**Product**
A four-bolt flange bearing unit: a bearing in its own housing, bolted to a wall or frame to carry the end of a shaft. Two units carry one shaft.

**Who needs it and why**
Builders and repairers of conveyors, fans and farm machines. Their frames are welded and seldom true, their shafts are plain bar, and the work is done on site with hand tools.

**Goals**
- Accept a shaft up to 4° out of square with the wall, in any direction.
- Lock to a plain shaft, with no machining, for either direction of rotation.
- Take fresh grease in service, at any permitted angle, without dismantling.
- Let a worn bearing be changed while the housing is kept.

**Loads and duty**
- 3 kN radial at 1,500 rpm for at least 8,000 hours (L10).
- Radial shock to 16 kN at standstill.
- Thrust to 3 kN either way.

**Environment**
- Dust, chaff and some rain; -15 to 80 °C.

**Must fit**
- Shaft: 38.1 mm (1 1/2 inch), h7.
- Mounting as ISO 3228, size 208: flange 130 mm square, four 16 mm holes on a 102 mm square, M14 or 1/2 inch bolts.
- Bearing centre 21 mm from the wall.
- The wall's hole for the shaft is 55 mm or larger.

**Limits**
- Apart from the shaft, nothing further than 60 mm from the wall, and nothing outside the flange's square.
- Mass 2 kg at most.

**Volume and cost**
- 100,000 a year.
- A cheap product, bought on price and availability.

**Design reasoning**

**What the frame and the shaft ask for**

The wall side is settled: a 130 mm square, four holes, and the bearing centre 21 mm out. My freedom lies between the bolts and the shaft.

Life sizes the bearing. At 1,500 rpm, 8,000 hours is 720 million turns, so the dynamic rating must be at least 3 × 720^(1/3) = 26.9 kN. The shock asks for a static rating of 16 kN. The 4° decides the layout, because an ordinary rigid ball bearing would be bent by it.

**Where the angle is taken up**

One way is a two-row self-aligning bearing in a plain bore. Such bearings usually swivel about 3°, which is short of the need, and the second row costs money. The other way is a single-row bearing with a spherical outside, held in a spherical seat. The whole bearing then tilts as a ball joint, and its rings and seals stay true to each other. I take that.

Standard size 208 inserts have an 80 mm sphere and an inner ring 49.2 mm long, 19 mm of it behind the centre. I keep those sizes, so that housing and insert can each be replaced from stock.

A sphere held on both sides of its equator has to get in somehow. A screwed retaining ring would need a thread larger than 80 mm and a thicker hub round it. Instead I cast two opposed slots into the seat from the back, ending at the equator. The insert is 21 mm wide and goes in edge first through the 24 mm slots, then swings flat. This costs no extra piece, but the back half of the seat is missing across each slot.

The seat is aimed 0.005 mm under the sphere. Friction then holds the angle while the shaft goes in, and a bar can still move it. I estimate 10 to 15 N m at the aimed fit, still to be tested; at the loose end of its J7 tolerance the seat would not grip. A 2 mm pin in the outer ring stands in one slot and stops the ring from creeping round.

**Balls and rings**

The pitch circle is 60 mm. Nine balls of 12 mm give a static rating of 14 × 9 × 12² = 18.1 kN, and a dynamic one of 77.9 × 9^(2/3) × 12^1.8 = 29.5 kN. Ten balls of 11 mm would give about 16.9 and 27 kN, on the edge of both targets.

Nine is also what can be filled in. With the inner ring pushed aside, the balls have about 195° to enter. Nine need 8 × 23.1° = 185° from first to last; ten of the same size would need 208°.

Both rings are 100Cr6 bearing steel, with 6.2 mm groove radii and 0.025 mm of radial play. The wall is 4 mm behind the outer groove and 4.9 mm under the inner one. The groove shoulders, about 2 mm high, carry thrust both ways.

**Holding a plain shaft**

An adapter sleeve 3 mm thick would leave under 2 mm of inner ring beneath the balls. An eccentric collar tightens in one direction only, and these shafts may run either way. Two M10x1 set screws, 120° apart, lock for both. M8 screws would hold only 2.4 kN of thrust by friction, 0.6 kN short. The screws sit 9 mm from the ring's front end, 42.2 mm from the wall and clear of the 36 mm hub, so a key reaches them. Nearer the end, their outer ends would catch the seat as the insert goes in.

**Keeping grease in and chaff out**

Each side has two barriers. A steel flinger turns with the shaft, 0.4 mm inside the outer ring's mouth. Behind it, a nitrile lip presses on the ground inner ring, 0.4 mm tight on the diameter. The lip leans outward, so old grease can lift it and leave.

New grease enters an M6 nipple in a boss on the hub. It runs round a groove in the seat and a channel round the outer ring, then through a sloping 1.5 mm hole to the balls. Groove and channel lie at the same height on the sphere, so they still cross when tilted. At 5° the ring covers the groove by 0.7 mm.

**The casting**

At 100,000 a year and a low price, the housing is cast iron from green sand. That asks for 2° of draft or more, fillets, and walls of about 5 mm. The plate is 12 mm thick, and four diagonal ribs run from the hub to 15 mm bolt pads. The back is hollowed 6.5 mm deep, leaving a rim and four solid corners under the bolts. Filling that hollow would add about 0.3 kg and use up the whole mass limit.

Back, seat and groove are turned in one chucking, which ties the bearing centre to the mounting face. The hub is faced, the holes drilled and tapped, and the casting painted with its fits masked.

**The other pieces**

The rings are forged close to shape, annealed, turned, drilled, hardened and ground. The outer ring is hardened through. The inner ring is hardened only round its raceway, so the screw threads stay tough. Cage halves, seal cores and flingers are stamped from DC01 strip, and the rubber is moulded onto its core. Balls, rivets, set screws, pin and nipple are bought; the pin is ordered to its 3 mm length.

**Putting it together**

1. Lay the inner ring in the outer ring, push it aside, fill in nine balls, centre the ring and space them.
2. Rivet the two cage halves round the balls.
3. Grease, lay in both seals and crimp their rims into the outer ring.
4. Press on the flingers, run the set screws in to 0.5 mm short of the bore, so that they clear the seat, and drive in the pin.
5. Pass the insert through the slots, swing it flat, and screw in the nipple.

**Check against the brief**

- Life: met under the 3 kN radial load alone. (29.5/3)³ = 951 million turns, or 10,600 hours. The full 3 kN of thrust held at the same time would raise the equivalent load to about 0.56 × 3 + 1.3 × 3 = 5.6 kN and cut the life to some 1,600 hours. That stays open: the buyer must say how much thrust acts at speed, and for how long. Steady full thrust would need a rating of about 55 kN, since thrust counts for more in a larger bearing, and so a larger mounting than size 208.
- 16 kN shock: met by the rings at 18.1 kN. Four bolts at 90 N m clamp with about 32 kN each, and 4 × 32 × 0.15 = 19 kN of friction holds the flange. The housing is to be tested, with the load toward a slot, where the seat is weakest. Mounting with the nipple up puts the shaft's weight between the slots.
- 3 kN thrust: met by the sum, to be confirmed by test. The rings carry it, at 3/18.1 = 17% of their static rating; 25% is the usual limit for insert bearings. At 16 N m each screw presses with 16/(0.2 × 0.01) = 8 kN. Two screws and the far side of the bore give 3 × 8 × 0.15 = 3.6 kN of friction, and the cup points bite besides. An oily shaft grips less, so a test on plain bar must show the 3 kN before release. A stock insert has M8 screws, which at 8.5 N m give 2.4 kN and leave the rest to the bite; plain bar has no shoulder to help, so for full thrust the replacement must have M10 screws too.
- 4° tilt with greasing: met, with the grease way open to 5°. No stop marks the limit; the same swivel lets the insert out.
- Plain shaft, either rotation: met. The screws' 3.6 kN of friction at 19 mm radius holds about 69 N m both ways, against only the bearing's own drag.
- Bearing changed, housing kept: met, but the housing must be unbolted, since the slots open to the back.
- Mounting and shaft: met, with a 38.1 mm bore, 130 mm flange, 102 mm hole square and 21 mm centre. The bore's tolerance must run upward from 38.1 mm, so that any h7 shaft slides in.
- Wall hole: met. At 4° the inner ring still ends 0.3 mm short of the wall, and the shaft sweeps 41 mm across at the wall's face, inside 55 mm.
- 60 mm from the wall: met, 51.2 mm square and 52.9 mm at 4°. The nipple reaches 59.6 mm from the axis, inside the flange's 65 mm.
- Mass: met at an estimated 1.7 kg, to be weighed.
- Dust, rain and temperature: to be tested. Nitrile suits the temperatures, but the inner ring's bare ends will rust in the wet and need a protective coat, still to be chosen. Greasing must be slow: I estimate that a seal would bulge onto its flinger at about 3 bar.
- Cost: not costed; pieces and assembly have to be priced at 100,000 a year before release. The cage's wide blank wastes strip.

design.py (build123d, millimetres) builds the pieces and their assembly, and ends with product, the parts list, where each made piece names the folder of its shop programs. Its other words: bodies: what moves as one, the first standing still; joins: how the copies of a body hold; joints: a tree, each at 0 in the pose drawn; holds_by: the pair that keeps a setting, or hand, or load; couples: gears, screws, belts and cables; order: each copy with the way it comes from, and how far; show: about six seconds of the product at work; stands: false if it is held, hung or bolted down; mounted: what a wall, door or bench holds; set: formed after fitting; planet: wheels on a carrier; carries: the load of its use; yearly: how many are made in a year; spec: the ratings, loads, sizes and flows of such a product; turn: leaves its place by turning; aside: pushed off its place meanwhile; fills: oil, gas, sand, potting or vacuum in a vessel, not drawn; tolerances: datums, sizes and fits that matter, by piece.

FILE: design.py
"""UCF208-24: a four-bolt flange housing with a self-aligning ball insert for a 1 1/2 inch shaft."""
import math

from build123d import *


# Housing; z = 0 is the mounting face
FLANGE, BOLT_SQUARE, BOLT_HOLE = 130, 102, 16  # ISO 3228, UCF 208
CENTRE_Z = 21  # ISO 3228, mounting face to raceway centre
PLATE_H, PAD_H, HUB_H = 12, 15, 36
DRAFT, EDGE_R, HOLE_CHAMFER = 2, 1, 0.3
PAD_D, RIB_FLARE, RIB_DRAFT, RIB_ROOT_R = 26, 3, 35, 4.5
HUB_D, HUB_DRAFT, HUB_ROOT_R = 92, 6, 4
MOUTH_D, MOUTH_DEPTH = 82, 5
BOSS_W, BOSS_H, BOSS_DRAFT, BOSS_R = 13, 33, 12, 1.5
PORT_R, PORT_Z = 49, 27.5  # where the grease port enters the boss
PORT_THREAD, PORT_DEPTH = 7, 8.5  # the port ends in the grease groove, short of the seat
RECESS, RECESS_DEPTH, RECESS_DRAFT, RECESS_R = 116, 6.5, 10, 2.5  # hollow back
DISH_D, THROAT_D, THROAT_Z, SEAT_FROM = 98, 83, 10, 13.5  # dish that leads to the seat
SLOT_W, SLOT_D, SLOT_R = 24, 84, 2  # loading slots, which end at the seat's equator
SEAT_GRIP = 0.005  # seat 80 J7, aimed this far under the ring's sphere: it swivels at 10 to 15 N m
TILT = 5  # misalignment in any one direction
CREEP = 16  # the pin meets a wall this many degrees from the middle of its slot
GROOVE_Z, GROOVE_D, GROOVE_W = 5, 82.5, 2  # grease groove, from the raceway centre; the ring covers it at full tilt

# Insert; z = 0 is the raceway centre
BORE, INNER_L, INNER_BACK = 38.1, 49.2, 19  # ISO 9628, UC208-24
SPHERE_D, OUTER_W = 80, 21  # UC208
INNER_D, BORE_CHAMFER, END_CHAMFER, RIM_CHAMFER = 52.3, 1, 0.8, 0.4
BALLS, BALL_D, PITCH_D = 9, 12, 60  # 29.5 kN dynamic and 18.1 kN static
RACE_R, RADIAL_PLAY, OUTER_BORE = 6.2, 0.025, 68  # the play is set by the choice of ball gauge; the seat takes 0.003 of it
CHANNEL_R, CHANNEL_DEPTH = 1.5, 0.4  # grease channel round the outer ring; it crosses the housing's groove at any tilt
GREASE_Z, GREASE_HOLE, GREASE_SLOPE = 6.2, 1.5, 13  # hole from the channel, which comes out beside the raceway
PIN_D, PIN_OVER, PIN_L, PIN_CHAMFER, PIN_GROOVE = 2, 2.1, 3, 0.2, 0.3  # grooved pin, with its size over the ridges
PIN_Z, PIN_DEEP, PIN_ANGLE = -5.5, 1.7, 6  # it stands off the middle of a loading slot, to swing in clear of the slot's end
SEAL_MOUTH_D = 70.8
SEAL_Z, SEAL_GROOVE_D, SEAL_GROOVE_W = 7.8, 72, 1.5
CORE_BORE, CORE_T, CORE_BEND = 58, 0.5, 0.5
CORE_DISH_D, CORE_DISH, CORE_FLARE = 65, 0.8, 40  # dished web, and the angle to which the rim is crimped in the groove
LIP_T = 0.8
LIP_SQUEEZE, LIP_H, LIP_CRANK, LIP_KNEE_D, LIP_ROOT_D, LINING_D = 0.2, 1.2, 0.3, 54.8, 57.4, 64
CAGE_T, CAGE_BEND, POCKET_PLAY = 1, 2, 0.2
CAGE_W = 6.5
RIVET_D, RIVET_HOLE, RIVET_HEAD, RIVET_HEAD_H = 1.5, 1.6, 2.6, 0.9  # named by its grip; the shank is 4 long until it is set
FLINGER_D, FLINGER_H = 70, 2.5
FLINGER_T, FLINGER_BEND = 0.5, 0.5
FLINGER_GRIP, FLINGER_LIMITS = 0.1, [-0.03, 0.05]  # press fit on the inner ring; the last stroke sizes the collar to these limits
GUSSETS, GUSSET_R, GUSSET_TIP, GUSSET_SLOPE, GUSSET_ANGLE = 4, 1, 31, 12, 15
SCREW_D, SCREW_PITCH, SCREW_L, SCREW_KEY, SCREW_SOCKET, SCREW_CUP = 10, 1, 10, 5, 4, 6  # ISO 4029, fine thread
SCREW_SINK = 11.2  # countersink that takes the thread's edge out of the seal lip's way
SCREW_FROM_END, SCREW_ANGLES, SCREW_CLEAR = 9, (270, 150), 0.5  # backed clear of the bore until the shaft is in, yet inside the seat's sphere
NIPPLE_D, NIPPLE_PITCH, NIPPLE_DEEP = 6, 1, 5.5  # DIN 71412 A, M6
NIPPLE_AF, NIPPLE_HEX, NIPPLE_HEAD, NIPPLE_BORE = 7, 3, 6.5, 2.5

CORNER_R = (FLANGE - BOLT_SQUARE) / 2
PAD_AT = BOLT_SQUARE / math.sqrt(2)
SEAT_R = (SPHERE_D - SEAT_GRIP) / 2
SEAT_TO = HUB_H - MOUTH_DEPTH
INNER_FRONT = INNER_L - INNER_BACK
SCREW_Z = INNER_FRONT - SCREW_FROM_END
FLINGER_Z = OUTER_W / 2 - FLINGER_T
RACE_SHIFT = RACE_R - BALL_D / 2 - RADIAL_PLAY / 4
INNER_RACE, OUTER_RACE = PITCH_D / 2 + RACE_SHIFT, PITCH_D / 2 - RACE_SHIFT  # radii to the centres of the grooves
PORT = Pos(-PORT_R, 0, PORT_Z) * Rot(0, BOSS_DRAFT - 90, 0)
SCREW_HOLES = [Rot(0, 0, angle) * Pos(INNER_D / 2, 0, SCREW_Z) * Rot(0, 90, 0) for angle in SCREW_ANGLES]
SCREWS = [hole * Pos(0, 0, SCREW_CLEAR + SCREW_L - (INNER_D - BORE) / 2) for hole in SCREW_HOLES]
PIN = Rot(0, 0, -PIN_ANGLE) * Pos(0, math.sqrt(SPHERE_D**2 / 4 - PIN_Z**2), PIN_Z) * Rot(-90, 0, 0)
CHANNEL = Vector(SPHERE_D / 2 + CHANNEL_R - CHANNEL_DEPTH, 0).rotate(Axis.Z, math.degrees(math.asin(2 * GROOVE_Z / SPHERE_D)))
GREASE_WAY = Pos(-OUTER_BORE / 2, 0, GREASE_Z) * Rot(0, -90 - GREASE_SLOPE, 0) * Pos(0, 0, (SPHERE_D - OUTER_BORE) / 2)
BOLTS = GridLocations(BOLT_SQUARE, BOLT_SQUARE, 2, 2).locations
POCKETS = PolarLocations(PITCH_D / 2, BALLS).locations
RIVETS = PolarLocations(PITCH_D / 2, BALLS, 180 / BALLS).locations
# The middle line of the seal core's web, from its bore down to the outer ring's shoulder
CORE_WEB = [(r, z + CORE_T / 2) for r, z in ((CORE_BORE / 2, CORE_DISH), (CORE_DISH_D / 2, CORE_DISH), (CORE_DISH_D / 2 + CORE_DISH, 0))]
# The middle line of the rubber: it lines the dish, cranks toward the balls and curls out again to the lip's tip
LIP_R, LINING_Z = INNER_D / 2 - LIP_SQUEEZE, CORE_DISH - LIP_T / 2
LIP_LINE = [(LINING_D / 2, LINING_Z), (LIP_ROOT_D / 2, LINING_Z), (LIP_KNEE_D / 2, -LIP_CRANK), (LIP_R, LIP_H)]
ON_FLOOR = (Align.CENTER, Align.CENTER, Align.MIN)


def tan(degrees):
    return math.tan(math.radians(degrees))


def on_seat(z):
    """The point (radius, z) of the housing's spherical seat at that height."""
    return math.sqrt(SEAT_R**2 - (z - CENTRE_Z) ** 2), z


def housing_hollow(stock=0):
    """The room cast into the back: recess, dish and loading slots."""
    with BuildPart() as hollow:
        with BuildSketch(Plane.XY.offset(-stock)):
            Rectangle(RECESS, RECESS)
            with GridLocations(FLANGE, FLANGE, 2, 2):  # corner pads
                RectangleRounded(4 * CORNER_R, 4 * CORNER_R, CORNER_R, mode=Mode.SUBTRACT)
        extrude(amount=RECESS_DEPTH + stock)
        draft(hollow.faces().filter_by(Plane.XY, reverse=True), Plane.XY, RECESS_DRAFT)
        corners = [e for e in hollow.edges().filter_by_position(Axis.Z, 0.1, RECESS_DEPTH - 0.1) if max(map(abs, e.center())) > RECESS / 2 - RECESS_R]
        fillet(hollow.edges().group_by(Axis.Z)[-1] + corners, RECESS_R)
        with Locations((0, 0, RECESS_DEPTH)):
            Cone(DISH_D / 2, THROAT_D / 2, THROAT_Z - RECESS_DEPTH, align=ON_FLOOR)
        with BuildSketch(Plane.XY.offset(CENTRE_Z)) as slots:
            Circle(SLOT_D / 2)
            Rectangle(SLOT_W, FLANGE, mode=Mode.INTERSECT)
            fillet(slots.vertices(), SLOT_R)
        extrude(amount=RECESS_R - CENTRE_Z, taper=-DRAFT)
        fillet(hollow.edges().group_by(Axis.Z)[-1], EDGE_R)
    return hollow.part


def housing_body(stock=0):
    """The housing's solid outside, with stock on the back and on the hub's face."""
    with BuildPart() as boss:
        nose = PORT_R - (BOSS_H - PORT_Z) * tan(BOSS_DRAFT)
        with BuildSketch(Plane.XY.offset(BOSS_H)):
            Rectangle(nose, BOSS_W, align=(Align.MAX, Align.CENTER))
        extrude(amount=RECESS_DEPTH - BOSS_H)
        draft(boss.faces().filter_by(Plane.XY, reverse=True), Plane.XY.offset(BOSS_H), BOSS_DRAFT)
        fillet(boss.edges().filter_by_position(Axis.Z, PLATE_H, HUB_H), BOSS_R)
    with BuildPart() as flange:
        with BuildSketch(Plane.XY.offset(-stock)):
            RectangleRounded(FLANGE, FLANGE, CORNER_R)
        extrude(amount=2 * HUB_H)
        draft(flange.faces().filter_by(Plane.XY, reverse=True), Plane.XY, DRAFT)
    with BuildSketch() as rib:
        x, y, _ = Vector(PAD_AT, 0) + Vector(0, PAD_D / 2).rotate(Axis.Z, -RIB_FLARE)
        root = y + x * tan(RIB_FLARE)
        with BuildLine():
            Polyline((x, y), (0, root), (0, -root), (x, -y))
            ThreePointArc((x, -y), (PAD_AT + PAD_D / 2, 0), (x, y))
        make_face()
    with BuildPart() as body:
        # plate with four diagonal ribs that end in round bolt pads
        with Locations((0, 0, -stock)):
            Box(2 * FLANGE, 2 * FLANGE, PLATE_H + stock, align=ON_FLOOR)
        with BuildSketch(Plane.XY.offset(PAD_H)), PolarLocations(0, 4, 45):
            add(rib.sketch)
        extrude(amount=PLATE_H - PAD_H)
        draft(body.faces(Select.LAST).filter_by(Plane.XY, reverse=True), Plane.XY.offset(PAD_H), RIB_DRAFT)
        fillet(body.edges().group_by(Axis.Z)[-1], EDGE_R)
        fillet(body.faces().filter_by(Plane.XY).sort_by(Axis.Z)[1].inner_wires()[0].edges(), RIB_ROOT_R)
        # hub and grease boss, blended into plate and ribs
        with BuildSketch(Plane.XY.offset(HUB_H + stock)):
            Circle(HUB_D / 2 - stock * tan(HUB_DRAFT))
        extrude(amount=-HUB_H, taper=-HUB_DRAFT)
        add(boss.part)
        roots = body.edges().filter_by_position(Axis.Z, PLATE_H - 0.1, PAD_H + 0.1)
        fillet([e for e in roots if all(math.hypot(v.X, v.Y) < FLANGE / 2 for v in e.vertices())], HUB_ROOT_R)
        # square outline with a rounded top edge
        add(flange.part, mode=Mode.INTERSECT)
        fillet(body.edges(Select.NEW).filter_by_position(Axis.Z, PLATE_H - 0.1, PAD_H + 0.1), EDGE_R)
    return body.part


def make_housing():
    body, hollow = housing_body(), housing_hollow()
    with BuildPart() as housing:
        add(body)
        add(hollow, mode=Mode.SUBTRACT)
        with BuildSketch(Plane.XZ):  # throat, spherical seat, mouth and grease groove
            with BuildLine():
                Polyline(on_seat(SEAT_TO), (MOUTH_D / 2, HUB_H), (0, HUB_H), (0, THROAT_Z), (THROAT_D / 2, THROAT_Z), on_seat(SEAT_FROM))
                ThreePointArc(on_seat(SEAT_FROM), on_seat(CENTRE_Z), on_seat(SEAT_TO))
            make_face()
            with Locations((0, CENTRE_Z + GROOVE_Z)):
                Rectangle(GROOVE_D / 2, GROOVE_W, align=(Align.MIN, Align.CENTER))
        revolve(axis=Axis.Z, mode=Mode.SUBTRACT)
        with Locations((0, 0, PAD_H)), Locations(BOLTS):
            CounterSinkHole(BOLT_HOLE / 2, BOLT_HOLE / 2 + HOLE_CHAMFER, counter_sink_angle=90)
        with Locations(PORT):  # M6 for the nipple; only its core hole opens into the groove
            CounterBoreHole((NIPPLE_D - NIPPLE_PITCH) / 2, NIPPLE_D / 2, PORT_THREAD, PORT_DEPTH)
    return housing.part


def make_outer_ring():
    with BuildPart() as ring:
        with BuildSketch(Plane.XZ) as section:
            Circle(SPHERE_D / 2)
            with Locations((OUTER_BORE / 2, 0)):
                Rectangle(SPHERE_D, OUTER_W, align=(Align.MIN, Align.CENTER), mode=Mode.INTERSECT)
            chamfer(section.vertices().group_by(Axis.X)[1], RIM_CHAMFER)
            with Locations((OUTER_RACE, 0)):
                Circle(RACE_R, mode=Mode.SUBTRACT)
            with Locations(CHANNEL):
                Circle(CHANNEL_R, mode=Mode.SUBTRACT)
            for side in (1, -1):  # recess and groove for each seal
                with Locations((0, side * (SEAL_Z + OUTER_W / 2))):
                    Rectangle(SEAL_MOUTH_D, OUTER_W, mode=Mode.SUBTRACT)
                with Locations((0, side * (SEAL_Z + SEAL_GROOVE_W / 2))):
                    Rectangle(SEAL_GROOVE_D, SEAL_GROOVE_W, mode=Mode.SUBTRACT)
        revolve(axis=Axis.Z)
        with Locations(GREASE_WAY):
            Hole(GREASE_HOLE / 2, SPHERE_D - OUTER_BORE)
        with Locations(PIN):
            Hole(PIN_D / 2, PIN_DEEP)
    return ring.part


def make_inner_ring():
    with BuildPart() as ring:
        with BuildSketch(Plane.XZ) as section:
            with Locations((BORE / 2, -INNER_BACK)):
                Rectangle((INNER_D - BORE) / 2, INNER_L, align=Align.MIN)
            chamfer(section.vertices().group_by(Axis.X)[0], BORE_CHAMFER)
            chamfer(section.vertices().group_by(Axis.X)[-1], END_CHAMFER)
            with Locations((INNER_RACE, 0)):
                Circle(RACE_R, mode=Mode.SUBTRACT)
        revolve(axis=Axis.Z)
        with Locations(SCREW_HOLES):  # M10x1
            CounterSinkHole(SCREW_D / 2, SCREW_SINK / 2, BORE / 2, counter_sink_angle=90)
    return ring.part


def pocketed_sheet(lift, diameter):
    """All that lies under a face of the cage: its underside at lift 0, its top at lift CAGE_T."""
    pocket, bend = BALL_D / 2 + POCKET_PLAY + lift, CAGE_BEND + CAGE_T - lift
    with BuildPart() as sheet:
        with Locations(POCKETS):
            Sphere(pocket, arc_size1=0, align=ON_FLOOR)
        with BuildSketch(Plane.XY.offset(lift)):
            Circle(diameter / 2)
        extrude(amount=-BALL_D - lift)
        fillet([e for w in sheet.faces().filter_by(Plane.XY).sort_by(Axis.Z)[-1].inner_wires() for e in w.edges()], bend)
    return sheet.part


def make_cage_half():
    top, underside = pocketed_sheet(CAGE_T, SPHERE_D), pocketed_sheet(0, SPHERE_D)
    with BuildPart() as cage:
        with BuildSketch():
            Circle((PITCH_D + CAGE_W) / 2)
            Circle((PITCH_D - CAGE_W) / 2, mode=Mode.SUBTRACT)
            with Locations(RIVETS):
                Circle(RIVET_HOLE / 2, mode=Mode.SUBTRACT)
        extrude(amount=OUTER_W / 2, both=True)
        add(top, mode=Mode.INTERSECT)
        add(underside, mode=Mode.SUBTRACT)
    return cage.part


def core_rim():
    """Foot and tip of the middle line of the crimped rim, whose edge bears on the groove's floor and on its front wall."""
    flare = math.radians(CORE_FLARE)
    r, z = (SEAL_GROOVE_D - CORE_T * math.sin(flare)) / 2, SEAL_GROOVE_W - CORE_T / 2 * math.cos(flare)
    return [(r - (z - CORE_T / 2) / tan(CORE_FLARE), CORE_T / 2), (r, z)]


def core_cup():
    """The core's middle line before crimping: the rim stands upright on the same bend, and passes the outer ring's mouth."""
    (foot, tip), bend = core_rim(), CORE_BEND + CORE_T / 2
    setback = bend * tan(CORE_FLARE / 2)
    r, straight = foot[0] - setback + bend, math.dist(foot, tip) - setback - bend * math.radians(90 - CORE_FLARE)
    return CORE_WEB + [(r, CORE_T / 2), (r, CORE_T / 2 + bend + straight)]


def core_sheet(middle):
    """A pressed ring of the core's strip along that middle line."""
    with BuildPart() as sheet:
        with BuildSketch(Plane.XZ):
            with BuildLine():
                FilletPolyline(*middle, radius=CORE_BEND + CORE_T / 2)
            trace(line_width=CORE_T)
        revolve(axis=Axis.Z)
    return sheet.part


def make_seal_core():
    """Drawn as crimped: it sits on the outer ring's shoulder, with its rim spread behind the mouth."""
    return core_sheet(CORE_WEB + core_rim())


def make_seal():
    """Drawn as moulded: the lip stands LIP_SQUEEZE into the inner ring, and leans outward so that spent grease lifts it."""
    with BuildPart() as seal:
        with BuildSketch(Plane.XZ):
            with BuildLine():
                FilletPolyline(*LIP_LINE, radius=LIP_T)
            trace(line_width=LIP_T)
            with Locations(LIP_LINE[-1]):
                Rectangle(OUTER_W, OUTER_W, align=(Align.MIN, Align.MAX), mode=Mode.INTERSECT)
            with Locations((CORE_BORE / 2, CORE_DISH)):  # heel round the core's bore
                Rectangle(CORE_T, 2 * CORE_T, align=(Align.MAX, Align.CENTER))
        revolve(axis=Axis.Z)
    return seal.part


def flinger_form(lift, diameter, height):
    """All that lies under a face of the flinger: its underside at lift 0, its top at lift FLINGER_T."""
    collar = (INNER_D - FLINGER_GRIP) / 2 + lift
    with BuildPart() as form:
        with BuildSketch(Plane.XZ) as section:
            Polygon((0, -OUTER_W), (diameter / 2, -OUTER_W), (diameter / 2, lift), (collar, lift), (collar, height), (0, height), align=None)
            fillet(section.vertices().sort_by_distance((collar, lift))[0], FLINGER_BEND + FLINGER_T - lift)
        revolve(axis=Axis.Z)
        for spoke in PolarLocations(GUSSET_TIP, GUSSETS):  # embossed ribs that rise toward the collar
            with BuildSketch(spoke * Rot(0, GUSSET_SLOPE - 90, 0) * Pos(FLINGER_T - GUSSET_R, 0, -GUSSET_R)):
                Circle(GUSSET_R - FLINGER_T + lift)
            extrude(amount=GUSSET_TIP - INNER_D / 2 + 2 * GUSSET_R)
    return form.part


def make_flinger():
    top, underside = flinger_form(FLINGER_T, FLINGER_D, FLINGER_H), flinger_form(0, SPHERE_D, FLINGER_H)
    with BuildPart() as flinger:
        add(top)
        add(underside, mode=Mode.SUBTRACT)
    return flinger.part


def make_ball():
    with BuildPart() as ball:
        Sphere(BALL_D / 2)
    return ball.part


def make_rivet():
    with BuildPart() as rivet:
        with BuildSketch(Plane.XZ):
            with BuildLine():
                Polyline((0, RIVET_HEAD_H), (0, -CAGE_T), (RIVET_D / 2, -CAGE_T), (RIVET_D / 2, 0), (RIVET_HEAD / 2, 0))
                TangentArc((0, RIVET_HEAD_H), (RIVET_HEAD / 2, 0), tangent=(1, 0))
            make_face()
        revolve(axis=Axis.Z)
        mirror(about=Plane.XY.offset(-CAGE_T))
    return rivet.part


def make_pin():
    with BuildPart() as pin:
        Cylinder(PIN_D / 2, PIN_L, align=ON_FLOOR)
        chamfer(pin.edges().filter_by(GeomType.CIRCLE), PIN_CHAMFER)
        with BuildSketch(Plane.XY.offset(2 * PIN_CHAMFER)):  # ridges thrown up beside three grooves
            with PolarLocations((PIN_OVER - PIN_GROOVE) / 2, 3, 15):
                Circle(PIN_GROOVE / 2)
            mirror(about=Plane.XZ)
        extrude(amount=PIN_L - 4 * PIN_CHAMFER)
        with PolarLocations(PIN_D / 2, 3):
            Box(PIN_GROOVE, PIN_GROOVE, PIN_L, rotation=(0, 0, 45), align=ON_FLOOR, mode=Mode.SUBTRACT)
    return pin.part


def make_set_screw():
    with BuildPart() as screw:
        r, cup, lead = SCREW_D / 2, SCREW_CUP / 2, 0.6 * SCREW_PITCH
        with BuildSketch(Plane.XZ):
            Polygon((0, cup * tan(30) - SCREW_L), (cup, -SCREW_L), (r, (r - cup) * tan(30) - SCREW_L), (r, -lead), (r - lead, 0), (0, 0), align=None)
        revolve(axis=Axis.Z)
        with BuildSketch():
            RegularPolygon(SCREW_KEY / 2, 6, major_radius=False)
        extrude(amount=-SCREW_SOCKET, mode=Mode.SUBTRACT)
    return screw.part


def make_grease_nipple():
    with BuildPart() as nipple:
        Cylinder(NIPPLE_D / 2, NIPPLE_DEEP, align=(Align.CENTER, Align.CENTER, Align.MAX))
        chamfer(nipple.edges().group_by(Axis.Z)[0], 0.6 * NIPPLE_PITCH)
        with BuildSketch():
            RegularPolygon(NIPPLE_AF / 2, 6, major_radius=False, rotation=30)
        extrude(amount=NIPPLE_HEX)
        with BuildSketch(Plane.XZ), Locations((0, NIPPLE_HEX)):  # cone head; its check ball and spring are drawn as solid
            Polygon((0, 0), (3, 0), (2.45, 1.4), (2.45, 2.8), (NIPPLE_HEAD / 2, 3.8), (NIPPLE_HEAD / 2, 4.9), (1.6, 7.5), (1, 7.5), (1, 7), (0, 7.4), align=None)
        revolve(axis=Axis.Z)
        with Locations((0, 0, -NIPPLE_DEEP)):
            Cylinder(NIPPLE_BORE / 2, NIPPLE_DEEP + NIPPLE_HEX, align=ON_FLOOR, mode=Mode.SUBTRACT)
    return nipple.part


if __name__ == "__main__":
    insert = Pos(0, 0, CENTRE_Z)
    sides = [insert, insert * Rot(180, 0, 0)]  # front, back
    ball, cage_half, rivet, seal_core = make_ball(), make_cage_half(), make_rivet(), make_seal_core()
    seal, flinger, set_screw = make_seal(), make_flinger(), make_set_screw()
    assembly = Compound(children=[
        Location() * make_housing(),  # Housing-1
        insert * make_outer_ring(),  # Outer ring-1
        insert * PIN * Pos(0, 0, -PIN_DEEP) * make_pin(),  # Anti-rotation pin-1
        insert * make_inner_ring(),  # Inner ring-1
        *[insert * place * ball for place in POCKETS],  # Ball
        *[side * cage_half for side in sides],  # Cage half
        *[insert * place * Pos(0, 0, CAGE_T) * rivet for place in RIVETS],  # Rivet
        *[side * Pos(0, 0, SEAL_Z) * seal_core for side in sides],  # Seal core
        *[side * Pos(0, 0, SEAL_Z) * seal for side in sides],  # Seal
        *[side * Pos(0, 0, FLINGER_Z) * Rot(0, 0, GUSSET_ANGLE) * flinger for side in sides],  # Flinger
        *[insert * place * set_screw for place in SCREWS],  # Set screw
        PORT * make_grease_nipple(),  # Grease nipple-1
    ])


def copies(name, count):
    return [f"{name}-{k + 1}" for k in range(count)]


CENTRE, UP, DOWN = [0, 0, CENTRE_Z], [0, 0, 1], [0, 0, -1]
CAGE_RATIO = (1 - BALL_D / PITCH_D) / 2
BALL_RATIO = -CAGE_RATIO * (PITCH_D + BALL_D) / BALL_D
BALL_LIFT = (PITCH_D + BALL_D - OUTER_BORE) / 2 + 0.3  # takes a ball clear of the outer ring's shoulder
product = {
    "name": "Four-bolt flange bearing unit UCF208-24",
    "yearly": 100000,
    "pieces": {
        "Housing": {"folder": "housing", "material": "cast iron", "finish": "#41604f paint"},
        "Outer ring": {"folder": "outer_ring", "material": "bearing steel 100Cr6", "finish": "bright steel"},
        "Inner ring": {"folder": "inner_ring", "material": "bearing steel 100Cr6", "finish": "bright steel"},
        "Cage half": {"folder": "cage_half", "material": "steel DC01", "finish": "bright steel"},
        "Seal core": {"folder": "seal_core", "material": "steel DC01", "finish": "phosphated steel", "set": True},
        "Seal": {"folder": "seal", "material": "rubber NBR", "finish": "black rubber"},
        "Flinger": {"folder": "flinger", "material": "steel DC01", "finish": "blackened steel"},
        "Ball": {"bought": f"BALL {BALL_D}"},
        "Rivet": {"bought": f"RIVET {RIVET_D}x{2 * CAGE_T}"},
        "Anti-rotation pin": {"bought": f"grooved pin {PIN_D} x {PIN_L}, parallel grooves, steel", "material": "mild steel", "finish": "bright steel", "grams": 0.07},
        "Set screw": {"bought": "cup point set screw ISO 4029 M10x1 x 10, 45H", "material": "alloy steel", "finish": "blackened steel", "grams": 4,
                      "threads": [{"male": True, "d": SCREW_D, "pitch": SCREW_PITCH, "from": [0, 0, 0], "to": [0, 0, -SCREW_L]}]},
        "Grease nipple": {"bought": "grease nipple M6, DIN 71412 A, straight", "material": "zinc steel", "finish": "zinc steel", "grams": 3.1,
                          "threads": [{"male": True, "d": NIPPLE_D, "pitch": NIPPLE_PITCH, "from": [0, 0, -NIPPLE_DEEP], "to": [0, 0, 0]}]},
    },
    "bodies": {
        "housing": ["Housing-1", "Grease nipple-1"],
        "outer ring": ["Outer ring-1", "Anti-rotation pin-1", *copies("Seal", 2), *copies("Seal core", 2)],
        "inner ring": ["Inner ring-1", *copies("Flinger", 2), *copies("Set screw", 2)],
        "cage": [*copies("Cage half", 2), *copies("Rivet", BALLS)],
        **{name.lower(): [name] for name in copies("Ball", BALLS)},
    },
    "joins": [["Anti-rotation pin-1", "Outer ring-1", "press"]] + [join for k in (1, 2) for join in (
        [f"Seal-{k}", f"Seal core-{k}", "overmould"], [f"Seal core-{k}", "Outer ring-1", "crimp"], [f"Flinger-{k}", "Inner ring-1", "press"])],
    "joints": [
        # seat friction holds the tilt until the shaft is in
        # the range in service; no stop ends the tilt, and off its shaft the insert swings on to 90 degrees to come out
        {"name": "align", "type": "ball", "on": "housing", "moves": "outer ring", "at": CENTRE, "axis": UP,
         "range": {"tilt": [-TILT, TILT], "lean": [-TILT, TILT], "turn": [PIN_ANGLE - CREEP, PIN_ANGLE + CREEP]}, "holds_by": ["Outer ring-1", "Housing-1"]},
        {"name": "shaft", "type": "hinge", "on": "outer ring", "moves": "inner ring", "at": CENTRE, "axis": UP},
        {"name": "orbit", "type": "hinge", "on": "outer ring", "moves": "cage", "at": CENTRE, "axis": UP},
        *[{"name": f"roll {k + 1}", "type": "hinge", "on": "cage", "moves": f"ball-{k + 1}", "at": list(place.position + Vector(CENTRE)), "axis": UP}
          for k, place in enumerate(POCKETS)],
    ],
    "couples": [
        {"follows": "orbit", "drive": "shaft", "ratio": CAGE_RATIO, "between": ["Ball-1", "Outer ring-1"], "friction": True, "planet": True},
        *[{"follows": f"roll {k + 1}", "drive": "shaft", "ratio": BALL_RATIO, "between": [f"Ball-{k + 1}", "Inner ring-1"], "friction": True, "planet": True}
          for k in range(BALLS)],
    ],
    "order": [
        {"put": ["Housing-1"]},
        {"group": "insert", "steps": [
            {"put": ["Outer ring-1"]},
            {"put": ["Inner ring-1"], "from": UP, "travel": 40},
            # all nine balls go into the wide gap of the pushed-aside inner ring; they are spaced only once it is centred
            *[{"put": [f"Ball-{k % BALLS + 1}"], "turn": {"at": CENTRE, "axis": UP, "angle": -360 * k / BALLS}, "path": [[-BALL_LIFT, 0, 0], [0, 0, 45]],
               "aside": {"Inner ring-1": [-2 * BALL_LIFT, 0, 0]}} for k in sorted(range(-(BALLS // 2), BALLS // 2 + 1), key=abs, reverse=True)],
            {"put": ["Cage half-2"], "from": DOWN, "travel": 30},
            {"put": ["Cage half-1"], "from": UP, "travel": 40},
            {"put": copies("Rivet", BALLS), "from": UP, "travel": 40},  # drawn as set; the second head is upset in place
            # the rubber is moulded onto its core, not pushed on
            # a cone punch crimps each core; the sleeve that presses a flinger on stops on the inner ring's end
            *[step for k, way in ((1, UP), (2, DOWN)) for step in (
                {"group": f"seal {k}", "steps": [{"put": [f"Seal core-{k}"]}, {"put": [f"Seal-{k}"], "from": way, "travel": 10}]},
                {"put": [f"@seal {k}"], "from": way, "travel": 30},
                {"put": [f"Flinger-{k}"], "from": way, "travel": 30})],
            *[{"put": [name], "from": list(place.z_axis.direction), "travel": 15} for name, place in zip(copies("Set screw", 2), SCREWS)],
            {"put": ["Anti-rotation pin-1"], "from": list(PIN.z_axis.direction), "travel": 10},
        ]},
        # edge first through the loading slots from the back, then swung flat
        {"put": ["@insert"], "turn": {"at": CENTRE, "axis": [0, 1, 0], "angle": 90}, "path": [[0, 0, -5], [-0.6, 0, 0], [0, 0, -65]]},
        {"put": ["Grease nipple-1"], "from": list(PORT.z_axis.direction), "travel": 25},
    ],
    "show": [
        {"move": {"shaft": 720}, "seconds": 3, "steady": True},
        {"move": {"align.tilt": TILT, "shaft": 960}, "seconds": 1, "steady": True},
        {"move": {"align.tilt": -TILT, "shaft": 1200}, "seconds": 1, "steady": True},
        {"move": {"align.tilt": 0, "shaft": 1440}, "seconds": 1, "steady": True},
    ],
    "tolerances": {"Flinger": {"features": [{"at": [0, 0, FLINGER_H - FLINGER_T], "d": INNER_D - FLINGER_GRIP, "size": FLINGER_LIMITS}]}},
    "stands": False,
    "mounted": ["Housing-1"],
    "carries": [{"on": ["Inner ring-1"], "newtons": 3000, "way": [0, -1, 0]}],
    "fills": [{"in": "Outer ring-1", "of": "mineral oil", "litres": 0.008}],  # lithium grease, put in before the seals
    "spec": {
        "size": [FLANGE, FLANGE, CENTRE_Z + INNER_FRONT],
        "grams": 1700,
        "mates": [["Housing-1", "UCF 208"], ["Housing-1", "M6"]],
        "flows": [{"of": "grease", "bar": 1, "in": list(PORT.position), "out": [-PITCH_D / 2, 0, CENTRE_Z + GREASE_Z], "bore": GREASE_HOLE}],
        "loads": [{"on": "Inner ring-1", "newtons": 18100, "way": [0, -1, 0], "at": CENTRE},  # static radial rating
                  {"on": "Inner ring-1", "newtons": 3600, "way": UP, "at": CENTRE}],  # thrust
    },
}
